We sell counter-top equipment from a catalogue to small cafés, catering schools and training labs.
We want a six-axis collaborative robot arm on its own counter plate, with a parallel gripper that holds a paper cup and pours from it.

1. Volume: 3,000 a year. Making cost: under €9,000 each, control box excluded.
2. Payload: 5 kg, gripper included, centred up to 80 mm in front of the tool face.
3. Reach: take and set down a cup 750 mm from the arm's vertical axis.
4. Motion: 150°/s on every axis. Base and wrist axes turn at least 300° each way. Return to a taught point within 0.2 mm.
5. Cup: 360 ml, 57 mm across the bottom, 79 mm across the top, 112 mm high, carried full. Squeeze it with no more than 20 N a side. The same gripper holds a coffee spoon with at least 30 N a side.
6. Power failure at a standstill: the hand sinks no more than 40 mm and keeps its grip.
7. People work beside it without a fence, to ISO 10218-1.
8. Environment: splashes and dust to IP54, 0 to 50 °C.
9. Supply: our control box gives 48 V fused at 12.5 A, 24 V fused at 2 A, and RS-485. Ordinary serving draws about 200 W.
10. Counter space: 550 × 350 mm at most. Bolting down is allowed. Two people must be able to carry it, so under 28 kg in all.
11. Without its plate, the arm must fit our pedestals: four M8 bolts on a 132 mm circle, and two 8 mm dowels on a 120 mm circle, opposite each other and midway between bolts.
12. Tool face to ISO 9409-1-50-4-M6, with an eight-pin M8 connector beside it giving 24 V at 0.6 A for other tools.
13. A joint's electronics can be changed on the customer's counter without taking the arm apart.

**Design reasoning**

**What the stretched arm asks of its shoulder**

I take links of 425 and 392 mm. With the tool pointing down and a cup just above the counter, wrist 1 stands about 160 mm above the shoulder. It then reaches √(817² − 160²) = 801 mm, and the wrist's 95 mm offset puts the tool's axis near 895 mm. That covers 750 mm with the elbow still bent.

The worst load is the arm stretched level, with 5 kg about 1.0 m out: 5 × 9.81 × 1.0 = 49 N m. The links add, from estimated masses, 9.81 × (3.7 × 0.425 + 2.1 × 0.42 + 3.85 × 0.85) = 56 N m. The shoulder needs 105 N m. Wrist 1 needs about 10 N m, mostly 5 × 9.81 × √(0.095² + 0.162²) = 9.2 N m.

**Two joint sizes, not one and not six**

One size throughout would put three 3.7 kg modules in the wrist instead of three of 1.2 kg. That adds 3 × 2.5 × 9.81 × 0.85 = 63 N m at the shoulder, 168 N m in all, beyond the joint's 150 N m peak. A size for every axis would save weight at the elbow, which needs only about 47 N m, but the cost aim speaks against more tools and boards. So there are three large and three small modules, 9,000 of each a year.

A planetary gear with 3 arcminutes of play would let the hand wander 0.9 mm at 1 m. I use strain wave units, 101 to 1, whose crossed rollers also carry the tilting load. The large gear bears 108 N m mean and 150 N m peak; the small one 11 and 28. The large motor gives 1.5 × 101 × 0.75 = 114 N m, taking 75 % efficiency. At 180°/s it turns 30 × 101 = 3,030 rpm, against 3,100 available. An 18-bit encoder on the output resolves 0.024 mm at 1 m.

**Holding still without power**

A friction brake would not sink, but it needs a larger coil and friction pack round the shaft. The 40 mm allowance permits something cheaper: a six-armed steel star on the motor shaft, and a sprung pin that rises between its arms. The shaft turns at most a sixth of a turn before it catches, which is 60 / 101 = 0.6° at the joint. Added over shoulder, elbow and wrist 1, the payload's centre sinks 0.0104 × (1,005 + 580 + 188) = 18 mm before the pins catch. The stars then slip as they stop the fall, without gear friction by 105 / (222 − 105) × 10.4 = 9 mm at the shoulder and 3 mm at the others: 30 mm in all. With four arms it would be 46 mm.

The star slips at 2.2 N m in a large joint, or 222 N m at the output, so a stop in motion doesn't hit the gear with a rigid lock. In a small joint it slips at 0.31 N m, or 31 N m. Both lie above the gears' peaks of 150 and 28 N m, so their maker must confirm before release that they bear such rare shocks; if not, the clutch springs must be weaker and the sinking worked out again.

A 96 ohm solenoid pushes the pin clear. Left on 48 V it would take 24 W, and six would use 144 of our 200 W. After a 0.1 s pulse it is chopped to a mean of 12 V and takes 1.5 W.

**Housings, tubes and the seams between them**

Eighteen thousand housings a year justify die casting in A380, with 3 mm walls, 1.2° draft and 0.5 mm of stock on machined faces. Milling them from solid would waste most of each billet. The caps are moulded in PC-ABS on foam gaskets. The elbow bend is also cast. Foot, flanges and most gripper pieces are turned or milled, at one to three per arm.

The upper tube is 86 mm across with a 3 mm wall, in 6063. Under 105 N m it lets the hand sag less than 0.5 mm, which the joint encoders can't see. A 60 mm tube of the same wall would sag three times as much. Both arm tubes are bonded and pinned on spigots. The forearm's end ring has a 7 mm wall at its seam, which leaves 2.95 mm of metal behind the alignment notch; 5 mm would leave only 0.95 mm.

At each turning seam the screws wait loose in the neighbouring link. Their heads pass through keyholes, the next piece is twisted home, and a spanner tightens them through a 3.6 mm gap. A PTFE ring under a rubber band closes the gap.

**Whole turns without slip rings**

The brief asks for limited turns, so slip rings, with their wear and cost, aren't needed. The wires run through the hollow shafts with free length to twist. The shoulder's power pair has 305 mm, or 360 / 0.305 = 1,180° a metre. Power runs on 1.5 mm² a pole to the elbow, split into two 0.75 mm² wires where it twists through base and shoulder, then on AWG22 behind a 5 A fuse.

The gripper needs 1 A, more than the tool connector gives, so its 6 mm cable runs outside, with a loop of 395 to 610 mm at each joint.

**One hand for cup and spoon**

Straight fingers with the tool level would put wrist 3 at half the cup's height, 56 mm, with 18 mm left under its barrel. Instead the tool points down and the fingers reach sideways, with the cup's axis 97 mm from the tool's. The rim stays open for pouring. Two blades on the tool's axis meet for the spoon. They are 38 mm long and end 2 mm above the cup's bottom; at 48 mm they would strike the counter before the cup stood on it.

One pinion drives two racks on miniature rails. Full torque gives 2.4 / 0.009 / 2 = 133 N a jaw. The farther rail then sees 133 × 0.1165 = 15.5 N m, or 670 N on each of two carriages 23.2 mm apart, rated 980 N. Motor current sets 15 N for the cup and 40 N for the spoon. With friction of 0.2, 15 N a side holds 6 N; a full cup weighs 3.6 N. A spring brake holds 5.5 N m at the pinion when power goes.

**Why the plate is bolted down**

The stretched arm tips with 105 N m, while its weight over the plate's 150 mm half width resists with about 40 N m. Four M8 bolts hold the 470 × 300 mm plate, and two handles carry it.

**Building and servicing it**

Each module is built on the bench, all but its cap. The arm then grows upward from the foot: connect the near end of each link's wires, pass them through the next piece, close the seam. Far ends, wire grips and caps follow, then gripper and outer cable. For service, three or four screws free a cap and expose the drive board.

**Check against the brief**

- **Cost:** not costed; that has to be done before release, against the €9,000. Two module sizes, castings, pin brakes and the absence of torque sensors serve it.
- **Payload:** not shown. Estimated masses give 105 of 108 N m at the shoulder and 10 of 11 at wrist 1. The margin is thin, so the links have to be weighed, and long spells stretched out exceed the gears' life ratings of 67 and 7.8 N m, so their life in ordinary serving has to be worked out. If either falls short, the arm needs lighter links or larger gears.
- **Reach:** met, about 895 mm, and on a bare counter, which the blades clear by 2 mm.
- **Speed:** met by the joints, 180°/s, but missed by the stretched arm beside people: 150°/s would move its hand at 2.6 m/s, and the limit under ISO 10218-1 below holds it slower. When several joints work hard together, the controller slows them to stay within the supply. Both points stay open: the buyer has yet to say whether slower moves will do.
- **Turns:** met by the joints, 360° each way, in poses where the hand swings clear of the arm. There are no hard stops. Near the ends the outer cable bends to an estimated 20 mm radius, too tight for lasting work, so programs should keep to small angles and the 300° are missed. The tool connector must feed the gripper instead, with 1 A and RS-485; the heat on its board has to be worked out. The model doesn't have this yet, and must before its release.
- **Return to a point:** to be tested.
- **Grip:** set to 15 and 40 N, to be tested. The pads fit one cup taper, and the jaws close only 2 mm a side beyond it.
- **Power failure:** met by the sum, 30 mm with the stars' slip, to be tested. So is whether a pin catches a star at full speed, whose gaps pass in little more than half the time that four arms would give. The grip is kept.
- **ISO 10218-1:** to be tested. A second processor can cut the drives, but contact is only inferred from current and position. At 180°/s the stretched hand would move at 3.1 m/s; that processor holds it to a lower speed, to be set by measuring the contact forces against ISO/TS 15066, so serving slows.
- **IP54:** to be tested on the arm, missed at the gripper, whose jaw slots have no wipers. Rubber lips must close them, and the jaws, now 1 mm off the nose, stand further out to give these room. How the lips close round the moving posts has to be worked out; the model doesn't have them yet, and must before its release. The lips' tightness and their drag on the 15 N grip are to be tested.
- **Supply and temperature:** the gripper draws 1 A of its 2 A; fed by the tool connector, it takes those 24 W from the 48 V side instead. The 48 V side, the 200 W and the temperature range are to be tested.
- **Space:** met by the plate, 470 × 300 mm, but missed by the gripper's cable, whose slack can lie about 60 mm beyond the plate's rear edge. That ends with the outer cable.
- **Mass:** met, 23.6 of 28 kg, partly estimated.
- **Pedestal and tool face:** met, with four M8 clearance holes on 132 mm and two opposite 8 mm dowel holes on 120 mm, midway between them; at the tool, four M6 on 50 mm and a 63 mm pilot. The connector's output is to be tested.
- **Service:** met. Under the cap, undoing three or four standoffs, the wires' ends and their grips frees the drive board, while the sprung pin holds the joint.

design.py (build123d, millimetres) builds the pieces and their assembly, and ends with product, the parts list, where each made piece names the folder of its shop programs. Its other words: bodies: what moves as one, the first standing still; joins: how the copies of a body hold; joints: a tree, each at 0 in the pose drawn; stops: copies that meet at the end of a range; couples: gears, screws, belts and cables; followers: pushed along until they touch; springs: their two ends; order: each copy with the way it comes from, and how far; show: about six seconds of the product at work; stands: false if it is held, hung or bolted down; mounted: what a wall, door or bench holds; yearly: how many are made in a year; spec: the ratings, loads, sizes and flows of such a product; drives: what moves each axis; tools: tool points with their payload; harnesses: wires and cables with their ends, holds and runs, cut to length; tolerances: datums, sizes and fits that matter, by piece. Part 1 of 4:

FILE: design.py
"""Six-axis collaborative arm of 5 kg payload on a counter plate, with a parallel gripper that pours from a paper cup."""

import functools
from collections import defaultdict
from math import cos, radians, sin, tan
from types import SimpleNamespace

from build123d import *


POSE = {"base": -157, "shoulder": -3.5, "elbow": -123.5, "wrist 1": -30, "wrist 2": -21, "wrist 3": 242.5}
TRAVEL = 360  # each way, on every axis
SPEED = 180  # degrees a second
RATIO = 101  # flexspline held, circular spline turning

# Links
BASE_HEIGHT = 89.2
UPPER_ARM = 425
FOREARM = 392.25
TOOL_FACE = 82.3

# Joint modules. The origin is where the axis meets the port's axis: cap toward +z, output toward -z, port toward +x.
MODULE_SIZES = dict(
    name=("Large", "Small"),
    radius=(58, 37.5),
    port=(70.5, 47.35),  # axis to the port's face
    seam=(65.2, 47.3),  # port's axis to the output face
    rim=(3, 2.5),  # bright ring of the output flange
    crotch=(0.4, 1.2),  # rise of the blend where port and barrel meet
    slope_z=(37.5, 25),  # the cap's sloping seat, on the axis
    # Cap: z, rear and front of its round sections
    cap_rows=(((8, -58.5, 58.5), (19, -58.3, 58.3), (30, -58, 58.1), (46, -57.2, 57.7), (56, -55.4, 57.3), (63, -51, 56.8), (66.5, -46.5, 55.8), (68.6, -42, 54)),
              ((4, -37.9, 38), (22, -37.4, 37.6), (38, -36.6, 37.1), (47, -35, 36), (52, -32.3, 33.8), (54.4, -29.2, 31.3), (55.5, -26, 28.6))),
    cap_angles=((45, 135, 225, 315), (60, 180, 300)),
    cap_screw_r=(49, 29.5),
    screw=(4, 3),  # seam and gear screws
    screws=(12, 8),
    seam_r=(51, 31.5),
    # The inside of a module
    seam_screw=(10, 8),
    seam_thread=(9.2, 6.5),
    pilot_r=(46, 27.5),
    keyhole=(8.6, 6.8),
    twist=(9, 12),  # from the keyhole's eye to the screw's place
    rib=(7.6, 6.5),
    gear_r=(55, 35),  # hat-type strain wave units of size 25 and 14
    gear_screw_r=(51, 32),
    gear_screw=(30, 22),
    gear_seat=(-24, -17.5),
    brim=(3, 2.4),
    race=(20.5, 14.1),
    race_r=(43.5, 26),
    roller=(4, 2.5),
    pitch_r=(31.8, 18),
    spline_r=(42.5, 25),
    spline_z=(-59, -42),
    spline_screw_r=(38, 22),
    spline_screw=(14, 12),
    spline_grip=(7.5, 7),
    cam_bore=(26, 18),
    cam_length=(18, 12),
    brim_seal=(90, 54),  # bores of the O-rings that shut the grease in
    spline_seal=(66, 37.5),
    bulkhead=(4, 3.2),
    seal=((28, 40, 7), (20, 28, 4)),
    stator_r=(42.5, 25),
    air_r=(27, 17.5),
    stator_z=(-13.5, -9.5),
    stack=(20, 14),
    winding=(5.5, 4),
    rotor_bore=(30, 22),
    shaft_bore=(20, 13.5),
    bearing=((25, 37, 7), (17, 26, 5)),
    preload=((0.4, 3, 40), (0.25, 2.6, 23)),  # wave washer under the floating bearing: strip, free height, N as fitted
    tube=((18, 12), (12, 8)),
    tube_foot=(16, 10),
    tube_bearing=((15, 21, 4), (10, 15, 4)),
    tube_nut=(19, 13),
    deck=(16, 11.5),  # seat of the end plate
    plate=(5, 4),
    plate_r=(53.3, 33.3),
    plate_screw_r=(49.5, 30.3),
    plate_angles=((15, 105, 165, 195, 255, 345), (22.5, 112.5, 247.5, 337.5)),
    pin_r=(36, 23),
    ring_r=(17, 12.5),
    disc_r=(23, 16.5),
    board_r=(53, 33.3),
    plugs=({"port power": (32, -25), "tube power": (-33, -4), "motor": (0, 31), "port bus": (22.5, -13), "tube bus": (-28, -19), "wrist power": (26, -1)},
           {"port power": (23.5, -13.5), "tube power": (-21, -6), "motor": (0, 20.5), "port bus": (10, -6.5), "tube bus": (-22, -14.2)}),
    cap_standoff=(13, 8),
    window=((-10, 38, 16), (-6.5, 24, 15)),  # cable way from the port: bottom, top, width
    align_screw=(16, 12),
    band_bore=(110, 70),  # free; it is stretched by 4%
    clutch_flats=(23.4, 16.2),  # across the shaft's flats
    clutch_strip=(0.8, 0.4),
    clutch_squeeze=(0.5, 0.4),
    clutch_force=(430, 90),
    rated=(108, 11),  # N m: the gear's limit for the mean torque
    peak=(150, 28),
)
CAP_SLOPE = 22
CAP_WALL = 2
CAP_LIP = (1.7, 3, 2.3)  # out from the housing, below its seat, above it
CAP_PANEL = (20, 38)  # raised panel at the back of a small cap: width, top
CAP_POCKET = 6.6
CAP_SEAL = (3, 5.8, 0.5)  # under each cap screw: bore, across, thick
GASKET = 3  # closed-cell foam
GASKET_SQUEEZED = 2
WALL = 3
WALL_DRAFT = 1.2
RIB_DRAFT = 1.2
STOCK = 0.5  # on cast faces that are machined
PILOT = 6.5  # length of the spigot at each seam
ALIGN_Z = -3.8  # alignment screw, from the seam
ALIGN_SEAT = (6.2, 0.2)
PLATE_PILOT = 1.8
SEAM_GAP = 3.6  # under the band, for the spanner
BAND_SEAT = (1.7, 0.8)  # steps on both sides of the gap, which slide ring and band bridge: in from the rim, deep
BAND_SEAT_RUNOUT = 5  # width of the step's cut, where it passes under the port
BAND_WIDTH = 5
SLIDE_RING = 0.8
SLIDE_RING_SLIT = 1  # it opens, to pass over the housing
BAND = 1
FIT = 0.02  # off a spigot's radius
SEAM_FIT = 0.05  # the same at the seams, whose bores are milled
PRESS = 0.005  # on the radius of a bearing's seat on the shaft: k5
SLIDE = 0.005  # on the radius of its other seats: H7 in a bore, g6 on the cable tube
TIGHT = 0.02  # on the radius of the seats of wave generator, cable tube and brake bush
GLUE = 0.025  # bond line
LEAD = 0.4  # lead-in chamfer
AIR_GAP = 0.6
BOARD = 1.6
BOARD_STANDOFF = 22
LEAD_ANGLE = 90  # where the motor's leads rise
BRAKE_ANGLE = 270

# Rotor bearings, gear seals and encoders
BEARING_PROUD = 0.2  # the upper bearing, over the end plate: its retainer clamps it against the wave generator's thrust of 120 N either way
BEARING_LIP = (1.2, 1.5)  # wide, thick
RETAINER = (1.5, 3, 3)  # thick, beyond the bearing, corner radius
PRELOAD_ROOM = 1.5
O_RING = 1
O_RING_GROOVE = (1.3, 0.75)  # wide, deep
TUBE_PITCH = 0.5
TUBE_NUT = 2
ENCODER_SHIM = 0.5  # chosen from 0.2 to 0.8, to set the ring 0.5 under its reader
ENCODER_RING = (1.4, 3.2)  # under the board, thick
DISC_TRACK = 2.2  # under the board
DISC_HUB = (3, 4, 0.6)  # wall, length, lip on the shaft's end
DISC_SCREW = 2.5  # from the shaft's end

# Wire grips, in the drive board over the cable tube and over the port
GRIP = (10, 6.5)  # its slot
GRIP_HEAD = (1, 2.5)  # beyond the slot, high
GRIP_BARB = (0.3, 0.8)
GRIP_INSET = 6.3  # from the board's edge
GRIP_BORES = {"Thick": {"power": 3.7, "bus": 1.5}, "Thin": {"power": 2, "bus": 1.5}}  # an eighth under the pairs' width
LANES = {"power": 1.5, "bus": -2.5}
MOUTHS = {"port power": 90, "tube power": 0, "wrist power": 180, "motor": 90}  # where the terminals face

# Brake, from the top of the end plate
STAR_Z = 5.7
STAR = 1.5
STAR_ARMS = 6
STAR_ARM = 4.5
SHIM = 1  # keyed on the shaft's two flats, so that both faces of the star slip and all above it turns with the shaft
SHIM_PLAY = 0.05  # a side
CLUTCH_SPRING = 1.5
CLUTCH_WASHER = 1  # backs the spring against the circlip; chosen from 0.8 to 1.2, to set the slip torque
WAVE_SQUEEZE = 0.25  # a wave washer is drawn so far into what it presses
PIN = 8
PIN_BODY = (-5.1, 5.1)  # its ends when released; the bush ends level with it, just under the star
PIN_BORE = (4.5, 7)  # for the spring
PIN_NECK = (2.5, 9)  # across, top
PIN_STROKE = 2.2
BUSH = (11, 13)  # across its seat and its head
BUSH_FLOOR = (-6.2, -5.4)
BUSH_VENT = 2
BUSH_RELIEF = (0.8, 0.2)  # under the head: wide, deep
BUSH_ROOM = (12, 0.5)  # in a small housing's deck: across, under the bush
BRAKE_SPRING = (3.9, 0.3, 12)  # across, wire, free: 0.55 N on the raised pin, eleven times its weight with the plunger's, and 1.05 N on the lowered one
SOLENOID = (11, 10)  # 96 ohm: 48 V for 0.1 s start its stroke with 2.1 N (1.25 N at 100 C); chopped to a mean of 12 V it then holds 4 N

# Threads: pitch, clearance hole, cap head across, hexagon key
THREADS = {2: (0.4, 2.4, 3.8, 1.5), 3: (0.5, 3.4, 5.5, 2.5), 4: (0.7, 4.5, 7, 3), 5: (0.8, 5.5, 8.5, 4), 6: (1, 6.6, 10, 5), 8: (1.25, 8.5, 13, 6), 10: (1, 11, 16, 8), 16: (1.5, 17, 24, 14)}
SHORT_M3 = (3, 5.5)  # blind threads: across, deep
LONG_M3 = (3, 7)
PIN_HOLE = 2.98  # reamed, to grip a 3 mm dowel

# Counter plate
PLATE = (470, 300, 10)
PLATE_X = 49  # its middle, from the base axis
HANDLE_X = 188  # from the plate's middle
HANDLE = (90, 25, 12)  # between the posts, high, across
HANDLE_SEAT = (10, 5.5)
PLATE_BOLT = (223, 135)
PLATE_BOLT_SINK = 14
PLATE_EDGE = 1

# Foot: four M8 on a 132 circle, two 8 mm dowels
FOOT_R = 74.5
FOOT_SEAT = 11
FOOT_EDGE = 0.4  # chamfer on the rim of the bolts' seat
FOOT_PAD = (315, 60, 16)  # raised part of the flange, between two bolts: angle, wide, high
FOOT_EDGE_FROM = 25.5  # degrees from the pad's middle to where that chamfer starts
FOOT_BLEND = 9.5  # from its flanks into the neck
FOOT_BOLT_R = 66
FOOT_DOWEL_R = 60
FOOT_DOWEL_ANGLES = (45, 225)
FOOT_DOWEL_HOLES = ((8.02, 7.5), (8.1, 7.5))  # the second takes up the error of their pitch
FOOT_FLOOR = 4
FOOT_COVE = 4  # from floor to wall: the wires' loop rides up it as it unwinds
FOOT_ALIGN = 225  # where the alignment screw points
GLAND = (135, 56.5, 12.5)  # angle, seat from the axis, height: the seat stays outside the seam's keyholes
GLAND_FLAT = 27
BASE_CABLE = 9
TIE_MOUNT = (12.5, 3.2, 20)  # square, high, from the axis
EARTH_SCREW = (200, 24)  # angle, from the axis
EARTH_LUG = 0.8
WASHER = (3.2, 7, 0.5)

# Tubes and elbow bend
UPPER_TUBE = (86, 80)
TUBE_FLANGE = 5.5
TUBE_COVE = (3, 9)  # blend from flange to tube: radius, where the tube begins
TUBE_SCREW_SEAT = (7.6, 1.5)
UPPER_SLEEVE = 25
FOREARM_TUBE = (75, 70)
FOREARM_SLEEVE = 20
FOREARM_COLLAR = 1.5
END_RING_WALL = 7  # of its spigot, which carries the alignment notch
TUBE_SEAT = 0.3  # bored out of each tube's ends
SLEEVE_WALL = 3.1
TUBE_PIN = 6  # from each end of both tubes: a solid pin, tight in its hole, clocks, locks and earths the bonded sleeve
TUBE_DOWEL = (3, 6)
BEND_RISE = 56  # forearm's axis to the seam
BEND_REACH = 57  # elbow's axis to the tube
# Sections of the bend: x and z of throat and back, half width
BEND_ROWS = (((58, 56), (-58, 56), 58), ((57.6, 52), (-57.6, 45), 57.5), ((55.8, 47), (-52.5, 22), 54.5), ((53.8, 42.5), (-37.5, -4), 49),
             ((53.4, 39.6), (-11.5, -24.3), 43.2), ((54.6, 38), (19.6, -34.8), 39), ((56, 37.6), (43, -37.3), 37.7), ((57, 37.5), (57, -37.5), 37.5))
# Room in the bend: z, rear, front, half width
BEND_ROOM = ((57, -55, 55, 55), (44, -54, 52, 53.3), (30, -51.6, 50.2, 50), (15, -46, 49, 45), (0, -36.5, 48, 38.8), (-12, -24.6, 47, 31.8), (-22, -9, 46, 23.4), (-29, 8.5, 45, 13))

# Tool flange: ISO 9409-1-50-4-M6
TOOL_PILOT = (63, 6.5)
TOOL_RECESS = (31.5, 6.5)
TOOL_BOLT_R = 25
TOOL_THREAD = (6, 8)
TOOL_DOWEL_HOLE = (6.01, 7)  # 6 H7
TOOL_ROOM = 23
TOOL_SOCKET = (35, 16, 12)  # flat from the axis, connector from the seam, flat's width between its bevels
SOCKET_CAP = (11, 1.5, 11)  # screwed onto the unused connector: across, its ends from the flat
TOOL_BOARD_R = 26
TOOL_BOARD_SCREWS = ((0, 20), (0, -20))
TOOL_SPACER = 2
TOOL_BOARD_REST = (-21, -4.5)  # takes the screwdriver's push on the terminal
TOOL_PLUGS = {"power": (-19.5, 3.5), "bus": (-19, -3.5), "tool": (9, 0)}
TOOL_RELIEF = (9, 2)  # in the floor, under the terminal's pins
TOOL_TIE = (-7.5, 4.8)  # x and y of the slots through which both pairs are tied to the board
TIE_SLOT = (3.2, 1.6)

# Gripper, from the tool face: the jaws run along y, the fingers reach toward +x
HAND_TURN = 270  # of the fingers, from the flange's pin
GRIPPER_R = 34.5
ADAPTER = (-5.5, 6, 13)  # skirt, floor, top
GRIPPER_SPIGOT_R = 31
GRIPPER_ROOM = (28, 35)  # radius, floor
HEAD = (60, 82)
HEAD_CORNER_R = 48.5
FLARE = (45, 64)
FLAT_FROM = 36
FLAT_RUNOUT = 8  # radius
HEAD_TOP = 106
NOSE_GASKET = (1.5, 1.3)  # free, squeezed
NOSE_PLATE = 2
SIDE_HOLES = (72, 92)
SIDE_THREAD = (4, 6)
NOSE_TOP = 118
NOSE_EDGE = 2
OUTLET = (90, 19.5)  # angle, height
OUTLET_SEAT = (11.5, 0.7)
OUTLET_HEAD = (16, 15, 15)  # along the tool's axis, along the cable, high
OUTLET_CRANK = (11.5, 13)  # the head's middle, over the adapter: from the stem, from its seat
# Its mechanism
ADAPTER_BORE = 36  # the board's sockets and capacitor stand in it
ADAPTER_PLAY = 0.05  # on the radius of the skirt, so that pilot and pin both enter
ADAPTER_SEAT = (11, 2.4)  # the screws stop short of the tap's lead
HEAD_RELIEF = 2  # chamfer in the body's spigot, over the screws' heads
ADAPTER_DOWEL_HOLE = 5.98
KEY = (3, 10)  # dowel in the adapter: the body goes on one way only
KEY_AT = (180, 29.2)  # from the flange's pin, from the axis
BODY_SCREW_Z = 9.7
DIMPLE = (1.5, 4.1, 0.2)  # pilot, countersink, above the screw: its cone point draws the body onto the adapter
GEAR_MOTOR = (36, 66, 94)  # across, long, front face
MOTOR_BRAKE = (26, 14)  # on the motor's tail: across, long
GEAR_MOTOR_PILOT = 22
GEAR_MOTOR_BOLT_R = 14
GEAR_MOTOR_SEAT = (7.5, 4.3)
RAIL_BED = 100
RAIL_X = 19.5
RAIL_GROOVE = (7.1, 75.6, 1)  # sets each rail within 0.05 to the motor's pilot and takes its side load: wide, long, deep
RAIL = (7, 72, 4.8)  # MGN7, with two carriages MGN7C
RAIL_SCREWS = (-30, -15, 0, 15, 30)
RAIL_THREAD = (2, 4.3)
CARRIAGE = (17, 22.5, 8)
CARRIAGE_Y = (-24.1, -0.9)  # from the rack's post
CARRIAGE_HOLES = (12, 8)
CARRIAGE_THREAD = 2.5
RACK_ROOM = (57, 76, 13, 22)  # wide, long; width and start of the lands between the racks
NOSE_WALL = 2.5
NOSE_SCREW_Y = 30
NOSE_SEAT = (6.2, 5)
TOOTH = 1
PINION_TEETH = 18
PINION_KEYWAY = (2, 5)  # DIN 6885: wide, from the axis
BACKLASH = 0.06
RACK = (-30.5, 9, 4)  # its ends from the post, thick
RACK_SHOULDER = 1.5  # under the teeth: it lies against both carriages and so sets the mesh
POST = (RAIL_X, 7.5, 18)  # x, size in x and y; its middle lies on the jaw's gripping face
POST_THREAD = (4, 7)
POST_KEY = 2  # the post stands so deep in a groove of the jaw, which takes the finger's moment
POST_PLAY = 0.04  # a side
JAW_SEAT = (8, 2.8)
GRIPPER_BOARD_R = 27.3
GRIPPER_BOARD_SCREWS = ((23.2, 0), (-23.2, 0))
GRIPPER_PLUGS = {"cable": (0, -8.7), "motor": (0, 8.7)}
GRIPPER_NOTCH = (12, 8)  # in the rim before each plug, for its leads: wide, deep
# Jaws and fingers
JAW_STROKE = 25
JAW_OPEN = 2  # each jaw, on the cup
JAW = (119, 7, 16)  # underside, thick, wide
JAW_LEG = 13
JAW_RELIEF = 0.5  # off the top of the leg, where the other jaw's finger passes over it
FINGER = 10
FINGER_SCREWS = ((-8, 11), (8, 11))
FINGER_DOWEL = (3, 8)
FINGER_DOWELS = ((0, 4), (15, 12))  # in the jaw
FINGER_DOWEL_HOLE = (3.03, 4.5)
FINGER_OUTLINE = ((-19, 0), (56, 0, -4), (69, 21, -8), (97, 37.1, -34), (119, 24.4), (128, 24.4, -1), (128, 30, -1), (111, 44.5, -2), (76, 44.5, -2), (36, 20, -8), (-19, 20, -1))
PAD = (26, 28, 38.5)  # hollowed to the cup's cone: wide, long from the finger toward the rim, its back from the jaw's gripping face
PAD_CORNER = 3
PAD_EDGE = 2
PAD_RECESS = (1, 0.1)  # locates it in the finger: deep, play a side
PAD_SCREW = (3, 16, 6.9)  # across, long, countersink
PAD_SCREW_AT = (9, 35.3)  # from the pad's middle, from the gripping face
PAD_THREAD = (3, 8.5)
BLADE = (27, 6, 38)  # ends 2 mm short of the cup's bottom
BLADE_Y = BLADE[1] / 2  # the blades meet when the jaws are shut
BLADE_SEAT = (7, 5.3)  # open to the finger's edge
BLADE_SCREW_X = 8
CUP = (57, 79, 112)  # bottom, top, high
CUP_AT = (97, 176)  # its axis from the tool's, its bottom from the tool face

# Gripper cable and its ties
CABLE = 6
TIE = (4.8, 1.3)
UPPER_TIES = ((291, 271, -3), (130, 265, -8))  # from the joint, the angle at which the cable lies, its slant to the tube
FOREARM_TIES = ((326, 275, -20), (82, 232, -28))
RING_TIE = (3.6, 1.1)
GRIPPER_TIE = -2.6  # round the adapter, from the tool face
WRIST_TIE = 45.3  # round the port of a wrist module, from the module's axis
CROSS_TIES = {"adapter tie": (-15, -85), "wrist 3 top": (302, 113), "wrist 3 side": (20, 90), "wrist 3 bottom": (83, 114), "wrist 2 tie": (275, 85)}  # small ties under those three rings: angle, the cable's slant to the barrel's axis
SADDLE = (12.5, 1.2, 4)  # stick-on base for a small tie: square, thick, high
STAND_OFF = 12  # height of the one on the adapter: the cable swings clear of the tool flange
SADDLES = {"gripper saddle": (-102, 22, 6), "wrist 2 saddle": (120, -121, -28), "wrist 1 saddle": (233, -75, -7), "shoulder saddle": (92, -18, -17), "base saddle": (241, -43, -17)}  # angle, slant, along the axis
PLATE_MOUNT = (-124, 138, 117)  # x, y, the way the cable leaves


class Module(SimpleNamespace):
    """One size of joint module, with the heights that follow from its table."""

    __hash__ = object.__hash__

    def __init__(self, column):
        super().__init__(**{key: pair[column] for key, pair in MODULE_SIZES.items()})
        self.end = -self.seam + self.rim + SEAM_GAP
        self.floor = self.gear_seat + self.bulkhead
        self.race_z = self.gear_seat - self.brim - self.race
        self.gear_thread = self.gear_screw - self.brim - self.race + 1.2
        self.plate_top = self.deck + self.plate
        self.bearing_z = self.plate_top + BEARING_PROUD - self.bearing[2]
        self.retainer_screw_r = self.bearing[1] / 2 + 3.5
        self.star_z = self.plate_top + STAR_Z
        self.flats_z = self.star_z + STAR - 0.4
        self.clip_z = self.star_z + STAR + SHIM + CLUTCH_SPRING + CLUTCH_WASHER
        self.clip = (1.2, 23.9) if self.bearing[0] == 25 else (1, 16.2)  # DIN 471: thickness, groove
        self.clutch_r = self.bearing[0] / 2 + (5 if self.bearing[0] == 25 else 3.5)
        self.board_z = self.plate_top + BOARD_STANDOFF
        self.tube_top = self.board_z - ENCODER_RING[0]
        self.ring_z = self.tube_top - ENCODER_RING[1]
        self.tube_bearing_z = self.ring_z - ENCODER_SHIM - self.tube_bearing[2]
        self.shaft_top = self.ring_z - 2 * DISC_HUB[2]
        self.disc_screw = (180, self.bearing[0] / 2 - GLUE + DISC_HUB[0], self.shaft_top - DISC_SCREW)
        self.grip_x = {"tube": 0, "port": self.board_r - GRIP_INSET}
        self.boss_z = self.board_z + BOARD + self.cap_standoff
        self.ring_reader = (0, 2.5 - self.ring_r)
        self.disc_reader = (1.5 - self.disc_r, 0)
        self.lead_r = self.stator_r - 4
        self.tube_z = self.spline_z - self.bearing[2] - PRELOAD_ROOM
        self.port_place = Plane((self.port, 0, 0), x_dir=(0, 0, 1), z_dir=(1, 0, 0)).location
        self.slope = Pos(0, 0, self.slope_z) * Rot(0, -CAP_SLOPE, 0)


LARGE, SMALL = Module(0), Module(1)
FOOT_HEIGHT = BASE_HEIGHT - LARGE.seam
TOOL_LENGTH = TOOL_FACE - SMALL.seam
UPPER_TUBE_LENGTH = UPPER_ARM - 2 * (LARGE.port + TUBE_COVE[1])
END_RING = SMALL.rim + SEAM_GAP + BAND_SEAT[1] + FOREARM_COLLAR
FOREARM_TUBE_LENGTH = FOREARM - SMALL.port - END_RING - BEND_REACH
UPPER_SLEEVE_R = UPPER_TUBE[1] / 2 + TUBE_SEAT - 2 * GLUE
FOREARM_SLEEVE_R = FOREARM_TUBE[1] / 2 + TUBE_SEAT - 2 * GLUE
RACK_FLOOR = RAIL_BED + RAIL_GROOVE[2]
RACK_Z = RAIL_BED + CARRIAGE[2]
POST_TOP = JAW[0] + POST_KEY - RACK_Z
NOSE_Z = HEAD_TOP + NOSE_GASKET[1] + NOSE_PLATE
SPRING_SEAT = PIN_BODY[0] + PIN_BORE[1]
PITCH_R = TOOTH * PINION_TEETH / 2
FINGER_Z = JAW[0] + JAW[1]
PAD_SCREW_SUNK = (PAD_SCREW[2] - 2.24 * PAD_SCREW[0]) / 2
UP = (Align.CENTER, Align.CENTER, Align.MIN)
DOWN = (Align.CENTER, Align.CENTER, Align.MAX)
OUTWARD = (Align.MIN, Align.CENTER, Align.CENTER)
FLIP = Rot(180, 0, 0)
FAR = 130  # beyond any casting


# Sketches and features that many pieces share

def corners(points):
    """Start, middle and end of each corner. A third value cuts it: a chamfer if positive, a radius if negative."""
    found = []
    for before, here, after in zip([points[-1], *points[:-1]], points, [*points[1:], points[0]]):
        at, size = Vector(*here[:2]), here[2] if len(here) > 2 else 0
        back, on = (Vector(*before[:2]) - at).normalized(), (Vector(*after[:2]) - at).normalized()
        half = radians(back.get_angle(on)) / 2
        leg = size if size >= 0 else -size / tan(half)
        found.append((at + back * leg, at + (back + on).normalized() * (size - size / sin(half)) if size < 0 else None, at + on * leg))
    return found


def outline(points, plane=Plane.XY):
    turns = corners(list(points))
    with BuildSketch(plane) as sketch:
        with BuildLine():
            for (start, middle, end), following in zip(turns, turns[1:] + turns[:1]):
                if middle is not None:
                    ThreePointArc(start, middle, end)
                elif start != end:
                    Line(start, end)
                if end != following[0]:
                    Line(end, following[0])
        make_face()
    return sketch.sketch


def section(points):
    """Half section of a round piece, as (radius, z)."""
    return outline(points, Plane.XZ)


def turned(points):
    with BuildPart() as piece:
        revolve(section(points), Axis.Z)
    return piece.part


def ring_profile(inner, outer, low, high, edge=0):
    return [(inner, low, edge), (outer, low, edge), (outer, high, edge), (inner, high, edge)]


def ring(inner, outer, low, high, edge=0):
    return turned(ring_profile(inner, outer, low, high, edge))


def around(radius, angles, z=0):
    return [Rot(0, 0, angle) * Pos(radius, 0, z) for angle in angles]


def spaced(count, first=None):
    """Even angles; they straddle 0 unless the first is given."""
    return [(180 / count if first is None else first) + k * 360 / count for k in range(count)]


def radial(angle, radius, z):
    """A place on a round wall, its z pointing outward."""
    return Rot(0, 0, angle) * Pos(radius, 0, z) * Rot(0, 90, 0)


def lean(length, degrees):
    return length * tan(radians(degrees))


def tap_drill(d, depth):
    """Diameter and full depth of the drilled hole under a blind thread."""
    return d - THREADS[d][0], depth + 2 * THREADS[d][0]


def tapped(d, depth):
    """A blind thread with its drilled hole, from z = 0 downward."""
    core, deep = tap_drill(d, depth)
    return turned([(0, 0), (0, -deep - lean(core / 2, 20)), (core / 2, -deep), (core / 2, -depth), (d / 2, -depth), (d / 2, 0)])


def reamed(d, depth):
    """A blind dowel hole with its drilled hole, from z = 0 downward."""
    core, deep = round(d - 0.2, 1), depth + 0.6
    return turned([(0, 0), (0, -deep - lean(core / 2, 20)), (core / 2, -deep), (core / 2, -depth), (d / 2, -depth), (d / 2, 0)])


def rib(inner, outer, width, top, depth):
    """A cast rib along x that grows by its draft from the top down."""
    with BuildPart() as web:
        with BuildSketch(Plane.XY.offset(top)):
            with Locations(((inner + outer) / 2, 0)):
                RectangleRounded(outer - inner, width, 1.5)
        grow = lean(depth, RIB_DRAFT)
        with BuildSketch(Plane.XY.offset(top - depth)):
            with Locations(((inner + outer) / 2, 0)):
                RectangleRounded(outer - inner + 2 * grow, width + 2 * grow, 1.5 + grow)
        loft(ruled=True)
    return web.part


def port_ribs(size, depth):
    """Bosses for the seam screws and the alignment screw; the seam is z = 0."""
    boss = rib(size.pilot_r - STOCK, size.radius + 2, size.rib, STOCK + 1, depth)
    slim = rib(size.pilot_r - STOCK, size.radius + 2, SMALL.rib, STOCK + 1, depth)
    return [slim, *(Rot(0, 0, angle) * boss for angle in spaced(size.screws))]


def port_holes(size):
    """Threads of the seam screws and of the alignment screw, which lies along x."""
    thread, side = tapped(size.screw, size.seam_thread), radial(0, size.radius, ALIGN_Z)
    seat = [(1.5, -ALIGN_SEAT[1]), (ALIGN_SEAT[0] / 2, -ALIGN_SEAT[1]), (ALIGN_SEAT[0] / 2, 2)] if size is SMALL else [(1.5, 2)]
    cross = turned([(0, 2), (0, size.pilot_r - size.radius - 1), (1.5, size.pilot_r - size.radius - 1), *seat])
    return [side * cross, *(place * thread for place in around(size.seam_r, spaced(size.screws)))]


def port_bore(size):
    """What is cut from a cast port: the stock on its face, and the pilot bore."""
    return turned([(0, -PILOT - 0.5), (size.pilot_r, -PILOT - 0.5), (size.pilot_r, 0), (size.radius + 2, 0), (size.radius + 2, 3), (0, 3)])


def keyhole(size):
    """The slot of one seam screw, which sits on the x axis; the head passes the eye."""
    with BuildSketch() as slot:
        SlotArc(Edge.make_circle(size.seam_r, start_angle=0, end_angle=size.twist), THREADS[size.screw][1])
        with Locations(*around(size.seam_r, [size.twist])):
            Circle(size.keyhole / 2)
    return slot.sketch


def align_notch(size):
    """Notch in a spigot for the tip of the alignment screw."""
    with BuildSketch(Plane.XY.offset(-PILOT)) as notch:
        with Locations((size.pilot_r, 0)):
            SlotCenterToCenter(2 * (size.pilot_r - size.radius + size.align_screw + 0.5), 3.1)
    return notch.sketch


def seam_cuts(size, keyholes=True):
    """Notch and keyholes of a flange whose seam face is z = 0."""
    with BuildPart() as cuts:
        extrude(align_notch(size), PILOT + ALIGN_Z + 2)
        for angle in spaced(size.screws) if keyholes else ():
            extrude(Rot(0, 0, angle) * keyhole(size), size.rim)
    return cuts.part


# Joint module: housing

def neck(size):
    """The port, blended into the barrel."""
    r, face = size.radius, size.port + STOCK

    def point(turn, t):
        across, high = cos(turn), sin(turn)
        swing = radians(90) * across
        out, back = Vector(cos(swing), sin(swing), 0), Vector(sin(swing), -cos(swing), 0)
        start = Vector(face, r * across, r * high)
        pull = Vector(face - 0.8 * (face - r * (0.35 + 0.65 * high**2)), start.Y, start.Z)
        lead = out * (r + 0.1) + back * (0.33 * r * across) + Vector(0, 0, (r + 0.3 * size.crotch) * high)
        land = out * (r - 0.4) + Vector(0, 0, (r + size.crotch) * high)
        return start * (1 - t) ** 3 + pull * (3 * t * (1 - t) ** 2) + lead * (3 * t * t * (1 - t)) + land * t**3

    turns = [radians(angle) for angle in spaced(36, 90)]
    loops = [Wire([Edge.make_spline([point(turn, k / 8) for turn in turns], periodic=True, parameters=list(range(37)))]) for k in range(9)]
    root = Wire([Edge.make_spline([Vector(-r / 4, r / 2 * cos(turn), r / 2 * sin(turn)) for turn in turns], periodic=True, parameters=list(range(37)))])
    return Solid(Shell([Face(loops[0]), *Shell.make_loft(loops).faces(), *Shell.make_loft([loops[-1], root], ruled=True).faces(), Face(root)]))


@functools.cache
def housing_skin(size):
    with BuildPart() as skin:
        with Locations(Pos(0, 0, size.end - STOCK) * Rot(0, 0, 180)):
            Cylinder(size.radius, FAR, align=UP)
        add(neck(size))
        split(bisect_by=Plane(size.slope), keep=Keep.BOTTOM)
    return skin.part


@functools.cache
def motor_core(size):
    """The room on the cap's side of the bulkhead, round the stator's sleeve, the seal's boss and the ribs."""
    top = size.slope_z + lean(size.radius, CAP_SLOPE)
    wall, tall = size.radius - WALL, size.deck + STOCK - size.floor
    bore, sleeve = size.stator_r - 0.7, size.stator_r + 2.6
    boss, boss_top = size.seal[1] / 2 + 2.5, size.gear_seat + size.seal[2] + 1.5
    lip = size.seal[0] / 2 + 1.8
    with BuildPart() as core:
        revolve(section([(0, size.gear_seat), (lip - 0.4, size.gear_seat), (lip, boss_top), (boss, boss_top), (boss + 0.3, size.floor, -0.8),
                         (bore - lean(tall, WALL_DRAFT), size.floor, -0.8), (bore, size.deck + STOCK), (sleeve, size.deck + STOCK),
                         (sleeve + lean(tall, WALL_DRAFT), size.floor, -1), (wall - lean(top - size.floor, WALL_DRAFT), size.floor, -1), (wall, top), (0, top)]), Axis.Z)
        for angle in spaced(size.screws):
            high = size.deck + STOCK if angle in size.plate_angles else size.gear_seat + size.gear_thread + 4
            with Locations(Rot(0, 0, angle)):
                add(rib(size.stator_r + 0.6, size.radius + 2, size.rib, high, high - size.floor + 0.5), mode=Mode.SUBTRACT)
    return core.part


def gear_core(size):
    mouth, seat, seal = size.end - STOCK, size.gear_seat - STOCK, size.seal[1] / 2 - STOCK
    bore, seal_top = size.gear_r - 0.3, size.gear_seat + size.seal[2] - STOCK
    return turned([(0, mouth), (bore, mouth), (bore - lean(seat - mouth, 1), seat, -1), (size.race_r, seat), (size.race_r - 1, size.gear_seat + STOCK),
                   (seal, size.gear_seat + STOCK), (seal - 0.3, seal_top, -0.6), (0, seal_top)])


@functools.cache
def port_core(size):
    """The room in the port, outside the barrel, and the cable window through the barrel's wall."""
    deep, wall = size.port - 0.5 * size.radius, size.radius - WALL
    low, high, wide = size.window
    with BuildPart() as core:
        with Locations(size.port_place):
            add(turned([(0, -deep), (wall - lean(deep, WALL_DRAFT), -deep), (wall, STOCK), (0, STOCK)]))
            add(port_ribs(size, deep + 3), mode=Mode.SUBTRACT)
        with Locations(Rot(0, 0, 180)):
            add(turned([(0, -FAR), (size.radius + 0.3, -FAR), (size.radius + 0.3, size.gear_seat), (size.radius - 1.2, size.floor), (size.radius - 1.2, size.deck), (size.radius - 0.6, size.radius), (0, size.radius)]), mode=Mode.SUBTRACT)
        with BuildSketch(Plane.YZ.offset(size.radius + 2)):
            with Locations((0, (low + high) / 2)):
                RectangleRounded(wide, high - low, 4)
        extrude(amount=-WALL - 5, taper=3)
    return core.part


@functools.cache
def housing_casting(size):
    with BuildPart() as casting:
        add(housing_skin(size))
        for core in (motor_core(size), gear_core(size), port_core(size)):
            add(core, mode=Mode.SUBTRACT)
    return casting.part


def housing(size):
    seal_r, seal_top, bore = size.seal[1] / 2, size.gear_seat + size.seal[2], size.stator_r + GLUE
    band, shoulder = size.radius - BAND_SEAT[0], size.end + BAND_SEAT[1]
    with BuildPart() as case:
        add(housing_casting(size))
        # Step for the band, end face, gear seat and seal seat
        revolve(section([(0, size.end - 2), (band + BAND_SEAT_RUNOUT, size.end - 2), (band + BAND_SEAT_RUNOUT, shoulder), (band, shoulder), (band, size.end),
                         (size.gear_r + FIT, size.end, LEAD), (size.gear_r + FIT, size.gear_seat), (seal_r, size.gear_seat), (seal_r, seal_top), (0, seal_top)]), Axis.Z, mode=Mode.SUBTRACT)
        # Stator seat and the deck for the end plate
        revolve(section([(0, size.stator_z), (bore, size.stator_z), (bore, size.deck, LEAD), (size.plate_r + 0.3, size.deck),
                         (size.plate_r + 0.3, size.deck + 2), (0, size.deck + 2)]), Axis.Z, mode=Mode.SUBTRACT)
        if size is SMALL:
            with Locations(*around(size.pin_r, [BRAKE_ANGLE], size.plate_top + BUSH_FLOOR[0] - BUSH_ROOM[1])):
                Cylinder(BUSH_ROOM[0] / 2, size.plate, align=UP, mode=Mode.SUBTRACT)
        with Locations(*(place * FLIP for place in around(size.gear_screw_r, spaced(size.screws), size.gear_seat))):
            add(tapped(size.screw, size.gear_thread), mode=Mode.SUBTRACT)
        with Locations(*around(size.plate_screw_r, size.plate_angles, size.deck)):
            add(tapped(*LONG_M3), mode=Mode.SUBTRACT)
        with Locations(size.port_place):
            add(port_bore(size), mode=Mode.SUBTRACT)
            add(port_holes(size), mode=Mode.SUBTRACT)
    return case.part


# Joint module: cap and gasket

@functools.cache
def cap_dome(size, wall=0):
    """The cap's outside, or with a wall the room in it."""
    flow = Edge.make_spline(list(size.cap_rows))
    with BuildPart() as dome:
        for k in range(17):
            (z, rear, front), (rise, rear_in, front_out) = flow @ (k / 16), flow % (k / 16)
            normal = Vector(rise, (rear_in - front_out) / 2).normalized()
            with BuildSketch(Plane.XY.offset(z - wall * normal.Y)):
                with Locations(((rear + front) / 2, 0)):
                    Circle((front - rear) / 2 - wall * normal.X)
        loft()
        if wall:
            split(bisect_by=Plane.XY.offset(z - wall), keep=Keep.BOTTOM)
    return dome.part


def cap_column(size, width, low, taper):
    """A drafted column on a cap screw's axis that runs out through the cap's side."""
    with BuildPart() as column:
        with BuildSketch(Plane.XY.offset(low)):
            with Locations((size.cap_screw_r + 8, 0)):
                SlotCenterToCenter(16, width)
        extrude(amount=14, taper=-taper)
    return column.part


def cap_plane(size, lift):
    return Plane(size.slope).offset(GASKET_SQUEEZED + lift)


@functools.cache
def cap_outside(size):
    out, below, above = CAP_LIP
    with BuildPart() as solid:
        with Locations((0, 0, size.slope_z)):
            Cone(size.radius + out + 0.55, size.radius + out - 0.55, 64)
        split(bisect_by=cap_plane(size, above), keep=Keep.BOTTOM)
        fillet(solid.faces().filter_by(GeomType.PLANE).sort_by(Axis.Z)[-1].edges(), 1)
        add(cap_dome(size))
        if size is SMALL:
            wide, top = CAP_PANEL
            with BuildPart():
                Cone(size.radius + 1.2, size.radius + 0.1, top, align=UP)
                with BuildSketch():
                    with Locations((-size.radius, 0)):
                        Rectangle(10, wide)
                extrude(amount=top, taper=2, mode=Mode.INTERSECT)
        split(bisect_by=cap_plane(size, -below), keep=Keep.TOP)
        with Locations(*(Rot(0, 0, angle) for angle in size.cap_angles)):
            add(cap_column(size, CAP_POCKET, size.boss_z + CAP_WALL, 2), mode=Mode.SUBTRACT)
    return solid.part


@functools.cache
def cap_inside(size):
    with BuildPart() as room:
        add(cap_dome(size, CAP_WALL))
        with Locations(*(Rot(0, 0, angle) for angle in size.cap_angles)):
            add(cap_column(size, CAP_POCKET + 2.8, size.boss_z, 2), mode=Mode.SUBTRACT)
        with BuildPart():  # the lip passes over gasket and housing
            with Locations((0, 0, size.slope_z)):
                Cone(size.radius + 0.75, size.radius + 0.05, 64)
            split(bisect_by=cap_plane(size, 0), keep=Keep.BOTTOM)
        with Locations(*around(size.cap_screw_r, size.cap_angles, size.boss_z - 0.5)):
            Cylinder(THREADS[3][1] / 2, CAP_WALL + 0.5, align=UP)
    return room.part


def cap(size):
    with BuildPart() as lid:
        add(cap_outside(size))
        add(cap_inside(size), mode=Mode.SUBTRACT)
    return lid.part


def gasket(size):
    with BuildPart() as seal:
        with BuildSketch():
            for radius, mode in ((size.radius, Mode.ADD), (size.radius - WALL - 0.1, Mode.SUBTRACT)):
                Ellipse(radius / cos(radians(CAP_SLOPE)) - 0.3, radius, mode=mode)
        extrude(amount=GASKET)
    return seal.part


# Joint module: output side

def seam_rim(size, z):
    """Spigot and rim of a keyhole flange, from the spigot's end to the step under the band."""
    seat, deep = size.radius - BAND_SEAT[0], z + size.rim - BAND_SEAT[1]
    return [(size.pilot_r - SEAM_FIT, z - PILOT, 0.6), (size.pilot_r - SEAM_FIT, z), (size.radius, z, 0.2), (size.radius, deep), (seat, deep), (seat, z + size.rim), (size.pilot_r - 0.5, z + size.rim)]


def output_flange_profile(size):
    seat, foot, top = size.bearing[1] / 2 + SLIDE, size.tube_foot / 2, size.spline_z + 2.5
    return [(foot, -size.seam - PILOT, 0.2), *seam_rim(size, -size.seam), (size.pilot_r - 0.5, top, 0.3), (size.spline_r, top, LEAD), (size.spline_r, size.spline_z),
            (seat, size.spline_z, LEAD), (seat, size.tube_z), (foot, size.tube_z, 0.3)]


def output_flange(size):
    _, clearance, head, _ = THREADS[size.screw]
    face = -size.seam - PILOT
    with BuildPart() as flange:
        revolve(section(output_flange_profile(size)), Axis.Z)
        with Locations(*(place * FLIP for place in around(size.spline_screw_r, spaced(size.screws), face))):
            CounterBoreHole(clearance / 2, head / 2 + 0.25, size.spline_z - size.spline_grip - face, size.spline_z - face)
        with Locations((0, 0, -size.seam)):
            add(seam_cuts(size), mode=Mode.SUBTRACT)
    return flange.part


def cable_tube_profile(size):
    """Its foot is pressed into the output flange. Its top runs in a bearing in the motor shaft, and carries the output encoder's ring."""
    outer, bore, foot, seat = size.tube[0] / 2, size.tube[1] / 2, size.tube_foot / 2 + TIGHT, size.tube_bearing[0] / 2 - SLIDE
    low, shoulder = -size.seam - PILOT, size.tube_bearing_z
    return [(bore, low, -0.6), (foot, low, 0.3), (foot, size.tube_z), (outer, size.tube_z), (outer, shoulder - 1), (seat + 0.7, shoulder), (seat, shoulder),
            (seat, size.tube_top, 0.3), (bore, size.tube_top, -0.6)]


def slide_ring_profile(size):
    seat, low = size.radius - BAND_SEAT[0], size.rim - BAND_SEAT[1]
    return ring_profile(seat + FIT, seat + SLIDE_RING, low, low + BAND_WIDTH)


def slide_ring(size):
    with BuildPart() as strip:
        revolve(section(slide_ring_profile(size)), Axis.Z)
        Box(size.radius, SLIDE_RING_SLIT, size.radius, align=OUTWARD, mode=Mode.SUBTRACT)
    return strip.part


def seam_band(size):
    """Drawn as stretched round the slide ring, and 0.1 into it."""
    seat, low = size.radius - BAND_SEAT[0] + SLIDE_RING, size.rim - BAND_SEAT[1]
    return ring(seat - 0.1, seat + BAND, low, low + BAND_WIDTH)


# Joint module: strain wave unit, motor, bearings and seal, all bought

def roller_track(size):
    middle = size.race_z + size.race / 2
    return [(size.race_r - size.roller, middle), (size.race_r, middle - size.roller), (size.race_r + size.roller, middle), (size.race_r, middle + size.roller)]


def o_ring(bore):
    with BuildPart() as cord:
        Torus((bore + O_RING) / 2, O_RING / 2)
    return cord.part


def o_ring_groove(bore, low):
    middle, (wide, deep) = (bore + O_RING) / 2, O_RING_GROOVE
    return ring(middle - wide / 2, middle + wide / 2, low, low + deep)


def gear_outer_ring(size):
    with BuildPart() as race:
        add(ring(size.race_r + 0.2, size.gear_r - 0.01, size.race_z, size.race_z + size.race, 0.3))
        revolve(section(roller_track(size)), Axis.Z, mode=Mode.SUBTRACT)
        with Locations(*around(size.gear_screw_r, spaced(size.screws))):
            Hole(THREADS[size.screw][1] / 2)
    return race.part


def flexspline(size):
    web, mouth = size.gear_seat - size.brim, size.spline_z + 1
    with BuildPart() as hat:
        revolve(section([(size.pitch_r - 0.5, mouth), (size.pitch_r, mouth), (size.pitch_r, web), (size.gear_r - 0.01, web), (size.gear_r - 0.01, size.gear_seat, 0.5),
                         (size.race_r, size.gear_seat), (size.race_r, web + 0.5), (size.pitch_r - 0.5, web + 0.5)]), Axis.Z)
        add(o_ring_groove(size.brim_seal, size.gear_seat - O_RING_GROOVE[1]), mode=Mode.SUBTRACT)
        with Locations(*around(size.gear_screw_r, spaced(size.screws))):
            Hole(THREADS[size.screw][1] / 2)
    return hat.part


def circular_spline(size):
    """With the inner ring of the crossed roller bearing."""
    step, top = size.race_z - 0.5, size.race_z + size.race - 0.6
    with BuildPart() as spline:
        revolve(section([(size.pitch_r + 0.1, size.spline_z), (size.spline_r - 0.01, size.spline_z, 0.5), (size.spline_r - 0.01, step), (size.race_r - 0.2, step),
                         (size.race_r - 0.2, top), (size.pitch_r + 1.2, top), (size.pitch_r + 1.2, step), (size.pitch_r + 0.1, step)]), Axis.Z)
        revolve(section(roller_track(size)), Axis.Z, mode=Mode.SUBTRACT)
        add(o_ring_groove(size.spline_seal, size.spline_z), mode=Mode.SUBTRACT)
        with Locations(*around(size.spline_screw_r, spaced(size.screws), size.spline_z)):
            Cylinder(size.screw / 2, 2 * size.screw, align=UP, mode=Mode.SUBTRACT)
    return spline.part


def wave_generator(size):
    """The nose of its hub is the shoulder of the lower bearing."""
    bore, low, high, nose = size.cam_bore / 2, size.spline_z + 1, size.race_z - 0.5, size.bearing[0] / 2 + 1.4
    return turned([(bore, size.spline_z), (nose, size.spline_z), (nose, low), (size.pitch_r - 0.6, low, 0.3), (size.pitch_r - 0.6, high, 0.3),
                   (bore + 2.5, high), (bore + 2.5, low + size.cam_length), (bore, low + size.cam_length, 0.2)])


def stator(size):
    with BuildPart() as stack:
        add(ring(size.air_r, size.stator_r, size.stator_z, size.stator_z + size.stack))
        with Locations(*around(size.air_r, spaced(18), size.stator_z)):
            Box(2.4, 1.2, size.stack, align=UP, mode=Mode.SUBTRACT)  # slot mouths
    return stack.part


def windings(size):
    with BuildPart() as copper:
        for low in (size.stator_z - size.winding, size.stator_z + size.stack):
            add(ring(size.air_r + 1.3, size.stator_r - 2.2, low, low + size.winding, 1))
    return copper.part


def rotor(size):
    with BuildPart() as magnets:
        add(ring(size.rotor_bore / 2, size.air_r - AIR_GAP, size.stator_z - 1, size.stator_z + size.stack + 1))
        with Locations(*around(size.air_r - AIR_GAP, spaced(16), size.stator_z - 1)):
            Box(4, 0.6, size.stack + 2, align=UP, mode=Mode.SUBTRACT)  # between the poles
    return magnets.part


def bearing_ring(bearing, outer, inner_share=0.32):
    """Sealed on both sides. The outer ring is drawn with the seals and the row of balls"""
    bore, across, wide = bearing
    parting = (bore + inner_share * (across - bore)) / 2
    with BuildPart() as race:
        revolve(section([(parting + 0.2, 0), (across / 2, 0, 0.3), (across / 2, wide, 0.3), (parting + 0.2, wide)] if outer else
                        [(bore / 2, 0, 0.2), (parting, 0), (parting, wide), (bore / 2, wide, 0.2)]), Axis.Z)
        with Locations((0, 0, wide / 2)):
            Torus((bore + across) / 4, 0.13 * (across - bore) - 0.03 * outer, mode=Mode.ADD if outer else Mode.SUBTRACT)
    return race.part

def wave_washer(inner, outer, fitted, strip, squeeze=WAVE_SQUEEZE):
    """Three waves."""
    rise = (fitted + squeeze - strip) / 2
    rims = [Edge.make_spline([(r * cos(turn), r * sin(turn), rise * (1 + cos(3 * turn))) for turn in map(radians, spaced(24, 0))], periodic=True, parameters=list(range(25))) for r in (inner, outer)]
    with BuildPart() as washer:
        add(Solid.extrude(Face.make_surface_from_curves(*rims), (0, 0, strip)))
    return washer.part


def shaft_seal(size):
    lip, seat, wide = size.seal[0] / 2, size.seal[1] / 2, size.seal[2]
    return turned([(lip, 0.6), (lip + 1.2, 0.6), (lip + 1.6, wide - 1.2), (seat - 1.2, wide - 1.2), (seat - 1.2, 0), (seat, 0), (seat, wide, 0.4), (lip + 0.8, wide), (lip, 1.6)])


# Joint module: motor shaft and end plate

def motor_shaft_profile(size, stock=0):
    """stock: left for grinding on the bearing seats, the wave generator's seat and the seal's land."""
    bore, seat, cam = size.shaft_bore / 2, size.bearing[0] / 2 + PRESS + stock, size.cam_bore / 2 + TIGHT + stock
    land, magnets, collar = size.seal[0] / 2 + stock, size.rotor_bore / 2 - FIT, size.rotor_bore / 2 + 1.2
    low, cam_top = size.spline_z - size.bearing[2], size.spline_z + 1 + size.cam_length
    rotor_top, free, shoulder = size.stator_z + size.stack + 1, size.bearing[0] / 2 - GLUE, size.bearing[0] / 2 + 1.2
    bearing_top, groove_top = size.bearing_z + size.bearing[2], size.clip_z + size.clip[0]
    socket, floor = size.tube_bearing[1] / 2 + SLIDE, size.tube_bearing_z - 0.5
    return [(bore, low, 0.2), (seat, low, LEAD), (seat, size.spline_z + 1), (cam, size.spline_z + 1, 0.3), (cam, cam_top), (land - 0.2, cam_top), (land, cam_top + 1), (land, size.stator_z - 1),
            (magnets, size.stator_z - 1, LEAD), (magnets, rotor_top), (collar, rotor_top), (collar, rotor_top + 1.5), (shoulder, rotor_top + 1.5, -0.5), (shoulder, size.bearing_z),
            (seat, size.bearing_z), (seat, bearing_top - 0.3), (free, bearing_top), (free, size.clip_z - 0.1), (size.clip[1] / 2, size.clip_z - 0.1), (size.clip[1] / 2, groove_top),
            (free, groove_top), (free, size.shaft_top, 0.2), (socket, size.shaft_top, 0.2), (socket, floor), (bore, floor)]


def motor_shaft(size):
    with BuildPart() as shaft:
        revolve(section(motor_shaft_profile(size)), Axis.Z)
        with Locations(*around(size.clutch_flats / 2, spaced(2), size.flats_z)):
            Box(5, size.bearing[0], BOARD_STANDOFF, align=(Align.MIN, Align.CENTER, Align.MIN), mode=Mode.SUBTRACT)
    return shaft.part


def end_plate_profile(size):
    seat, low, pilot = size.bearing[1] / 2 + SLIDE, size.deck - PLATE_PILOT, size.stator_r
    lip, hub = size.bearing[1] / 2 - BEARING_LIP[0], size.bearing_z - BEARING_LIP[1]
    return [(lip, hub, 0.2), (seat + 1.5, hub, 0.2), (seat + 1.5, low), (pilot, low, LEAD), (pilot, size.deck), (size.plate_r, size.deck, 0.2),
            (size.plate_r, size.plate_top, 0.2), (seat, size.plate_top, LEAD), (seat, size.bearing_z), (lip, size.bearing_z)]


def end_plate_ways(size):
    """Ways for the motor's leads, and for the wires from the port."""
    with BuildSketch() as ways:
        with Locations(*around(size.lead_r, [LEAD_ANGLE])):
            SlotCenterToCenter(6, 6, rotation=90)
        with Locations((size.plate_r, 0)):
            RectangleRounded(2 * (size.plate_r - size.stator_r - 1.5), 13, 3)
    return ways.sketch


def end_plate(size):
    with BuildPart() as plate:
        revolve(section(end_plate_profile(size)), Axis.Z)
        with Locations(*around(size.plate_screw_r, size.plate_angles)):
            Hole(THREADS[3][1] / 2)
        with Locations(*around(size.cap_screw_r, size.cap_angles), *around(size.retainer_screw_r, spaced(4))):
            Hole(1.5)
        with Locations(*around(size.pin_r, [BRAKE_ANGLE])):
            Hole(BUSH[0] / 2)
        extrude(end_plate_ways(size), size.plate_top, mode=Mode.SUBTRACT)
    return plate.part


def retainer_outline(size):
    half = size.bearing[1] / 2 + RETAINER[1]
    return [(x * half, y * half, -RETAINER[2]) for x, y in ((1, 1), (-1, 1), (-1, -1), (1, -1))]


def bearing_retainer(size):
    with BuildPart() as plate:
        extrude(outline(retainer_outline(size)), RETAINER[0])
        Hole(size.bearing[1] / 2 - BEARING_LIP[0])
        with Locations(*around(size.retainer_screw_r, spaced(4))):
            Hole(THREADS[3][1] / 2)
    return plate.part


# Joint module: brake. The star slips between collar and shim; the pin rises out of its bush between the arms when the solenoid lets go.

def brake_collar_profile(size):
    bore, low = size.bearing[0] / 2, size.bearing_z + size.bearing[2]
    return [(bore, low, 0.3), (bore + 1.3, low), (bore + 1.3, size.star_z - 2), (size.clutch_r, size.star_z - 2), (size.clutch_r, size.star_z), (bore, size.star_z)]


def star_outline(size):
    """Drawn with the brake pin midway between two arms."""
    tip, half, root = size.pin_r - PIN_NECK[0] / 2 - 0.6, STAR_ARM / 2, size.clutch_r + 1
    foot = root * tan(radians(90 / STAR_ARMS))
    arm = [(root, -foot, -3), (tip, -half, -1), (tip, half, -1), (root, foot, -3)]
    return [(*tuple(Vector(x, y).rotate(Axis.Z, angle))[:2], r) for angle in spaced(STAR_ARMS, 0) for x, y, r in arm]


def brake_star(size):
    with BuildPart() as star:
        extrude(outline(star_outline(size)), STAR)
        Hole(size.bearing[0] / 2 + 0.1)
    return star.part


def brake_shim(size):
    with BuildPart() as shim:
        Cylinder(size.clutch_r, SHIM, align=UP)
        with BuildSketch():
            Circle(size.bearing[0] / 2 + SHIM_PLAY)
            Rectangle(2 * size.clutch_r, size.clutch_flats + 2 * SHIM_PLAY, mode=Mode.INTERSECT)
        extrude(amount=SHIM, mode=Mode.SUBTRACT)
    return shim.part


def clutch_washer(size):
    return ring(size.bearing[0] / 2 + SHIM_PLAY, size.clutch_r, 0, CLUTCH_WASHER)


def circlip(size):
    thick, groove = size.clip
    with BuildPart() as clip:
        with BuildSketch():
            with Locations((0, 0.4)):
                Circle(groove / 2 + 2.2)
            with Locations((-3.2, -groove / 2 - 1.4), (3.2, -groove / 2 - 1.4)):
                Circle(1.9)
                Circle(0.85, mode=Mode.SUBTRACT)
            Circle(groove / 2, mode=Mode.SUBTRACT)
            Rectangle(3, groove, align=(Align.CENTER, Align.MAX), mode=Mode.SUBTRACT)
        extrude(amount=thick)
    return clip.part


def brake_pin_profile(stock=0):
    body, bore, neck, (low, high) = PIN / 2 - 0.03 + stock, PIN_BORE[0] / 2, PIN_NECK[0] / 2, PIN_BODY
    return [(0, SPRING_SEAT), (bore, SPRING_SEAT), (bore, low), (body, low, 0.3), (body, high, 0.2), (neck, high, -0.5), (neck, PIN_NECK[1], 0.3), (0, PIN_NECK[1])]


def make_brake_pin():
    return turned(brake_pin_profile())


def brake_bush_profile():
    seat, head, (low, floor), top = BUSH[0] / 2 + TIGHT, BUSH[1] / 2, BUSH_FLOOR, PIN_BODY[1]
    wide, deep = BUSH_RELIEF
    return [(BUSH_VENT / 2, low), (seat, low, LEAD), (seat, -wide), (seat - deep, -wide), (seat - deep, 0), (head, 0), (head, top, LEAD), (PIN / 2, top, 0.2), (PIN / 2, floor), (BUSH_VENT / 2, floor)]


def make_brake_bush():
    return turned(brake_bush_profile())


def make_brake_spring():
    across, wire, _ = BRAKE_SPRING
    return ring(across / 2 - wire, across / 2, 0, SPRING_SEAT - BUSH_FLOOR[1])


def make_brake_solenoid():
    r, tall = SOLENOID[0] / 2, SOLENOID[1]
    return turned([(2.05, 0), (r, 0, 0.4), (r, tall), (1, tall), (1, 7 + PIN_STROKE), (3.05, 7 + PIN_STROKE), (3.05, 2), (2.05, 2)])


def make_solenoid_plunger():
    """Its flat end only pushes on the pin, so the two needn't be in line."""
    end = PIN_NECK[1] + SOLENOID[1] - BOARD_STANDOFF
    return turned([(0, end), (2, end, 0.2), (2, 2), (3, 2), (3, 7), (0, 7)])


# Joint module: encoders and drive board

def motor_encoder_disc(size):
    (wall, long, lip), end, track = DISC_HUB, size.shaft_top, size.board_z - DISC_TRACK
    bore, inner = size.bearing[0] / 2, size.tube_bearing[1] / 2 + 0.15
    with BuildPart() as disc:
        revolve(section([(bore, end - long), (bore + wall, end - long), (bore + wall, end - lip), (size.disc_r, end - lip), (size.disc_r, track),
                         (size.ring_r + 0.7, track), (size.ring_r + 0.7, end + lip), (inner, end + lip), (inner, end), (bore, end)]), Axis.Z)
        with Locations(radial(*size.disc_screw)):
            Cylinder(1, 2 * wall + 2, mode=Mode.SUBTRACT)
    return disc.part


def output_encoder_ring(size):
    bore, dish, web = size.tube_bearing[0] / 2, size.tube_nut / 2 + 0.5, size.tube_top - TUBE_NUT
    return turned([(bore, size.ring_z), (size.ring_r, size.ring_z), (size.ring_r, size.tube_top), (dish, size.tube_top), (dish, web), (bore, web)])


def encoder_nut(size):
    """Its face is no wider than the shim under the ring."""
    bore, rim = size.tube_bearing[0] / 2, size.tube_nut / 2
    with BuildPart() as nut:
        revolve(section([(bore, -TUBE_NUT), (bore + 1, -TUBE_NUT), (bore + 1, 0.5 - TUBE_NUT), (rim, 0.5 - TUBE_NUT), (rim, 0), (bore, 0)]), Axis.Z)
        with Locations(*around(size.tube_nut / 2, spaced(2))):
            Box(1.4, 1.5, TUBE_NUT, align=DOWN, mode=Mode.SUBTRACT)
    return nut.part


def make_output_encoder_reader():
    with BuildPart() as chip:
        Box(5, 5, 0.9, align=DOWN)
    return chip.part


def make_motor_encoder_reader():
    with BuildPart() as chip:
        Box(3, 3, 1, align=DOWN)
    return chip.part


def grip_outline(beyond=0):
    with BuildSketch() as slot:
        SlotOverall(GRIP[0] + 2 * beyond, GRIP[1] + 2 * beyond, rotation=90)
    return slot.sketch


def wire_grip(kind):
    """Snaps into the board and squeezes each pair, so that the joint's twist and pull end here. The knife cuts by which the pairs go in are left off"""
    with BuildPart() as grip:
        extrude(grip_outline(), BOARD)
        extrude(Pos(0, 0, BOARD) * grip_outline(GRIP_HEAD[0]), GRIP_HEAD[1], taper=5)
        extrude(grip_outline(GRIP_BARB[0]), -GRIP_BARB[1], taper=30)
        for pair, bore in GRIP_BORES[kind].items():
            with Locations((0, LANES[pair])):
                Hole(bore / 2)
    return grip.part


def drive_board_outline(size):
    with BuildSketch() as board:
        Circle(size.board_r)
        with Locations(*((x, 0) for x in size.grip_x.values())):
            add(grip_outline(), mode=Mode.SUBTRACT)
        with Locations(*around(size.board_r, [LEAD_ANGLE])):  # the motor's leads
            Circle(7 if size is LARGE else 5, mode=Mode.SUBTRACT)
    return board.sketch


def bare_board(shape, holes):
    with BuildPart() as board:
        extrude(shape, BOARD)
        with Locations(*holes):
            Hole(1.6)
    return board.part


def drive_board(size):
    return bare_board(drive_board_outline(size), around(size.cap_screw_r, size.cap_angles))


# Counter plate and foot

HANDLE_PLACES = [Pos(PLATE_X + side * HANDLE_X, 0, PLATE[2]) for side in (-1, 1)]
HANDLE_SCREWS = [place * Pos(0, side * HANDLE[0] / 2, -PLATE[2]) * FLIP for place in HANDLE_PLACES for side in (-1, 1)]
PLATE_BOLTS = [Pos(PLATE_X + side * PLATE_BOLT[0], row * PLATE_BOLT[1], PLATE[2]) for row in (1, -1) for side in (-1, 1)]  # M8 bolts go through these into the counter; both are left off


def make_counter_plate():
    with BuildPart() as plate:
        with BuildSketch():
            with Locations((PLATE_X, 0)):
                RectangleRounded(*PLATE[:2], 3)
        extrude(amount=PLATE[2])
        chamfer(plate.faces().sort_by(Axis.Z)[-1].edges(), PLATE_EDGE)
        with Locations(*around(FOOT_BOLT_R, spaced(4, 0))):
            Hole(4)
        with Locations(*around(FOOT_DOWEL_R, FOOT_DOWEL_ANGLES)):
            Hole(3.99)
        with Locations(*PLATE_BOLTS):
            CounterSinkHole(THREADS[8][1] / 2, PLATE_BOLT_SINK / 2, counter_sink_angle=90)
        with Locations(*HANDLE_SCREWS):
            CounterBoreHole(THREADS[5][1] / 2, HANDLE_SEAT[0] / 2, HANDLE_SEAT[1])
    return plate.part


def make_handle():
    span, high, across = HANDLE
    with BuildPart() as handle:
        with Locations((0, -span / 2, 0), (0, span / 2, 0)):
            Cylinder(across / 2, high - 6, align=UP)
            Cylinder(2.5, 12, align=UP, mode=Mode.SUBTRACT)
        with BuildSketch(Plane.XY.offset(high - 6)):
            SlotCenterToCenter(span, across, rotation=90)
        extrude(amount=6)
        fillet(handle.faces().sort_by(Axis.Z)[-1].edges(), 2)
    return handle.part


FOOT_SEAM = Pos(0, 0, FOOT_HEIGHT) * Rot(0, 0, FOOT_ALIGN)
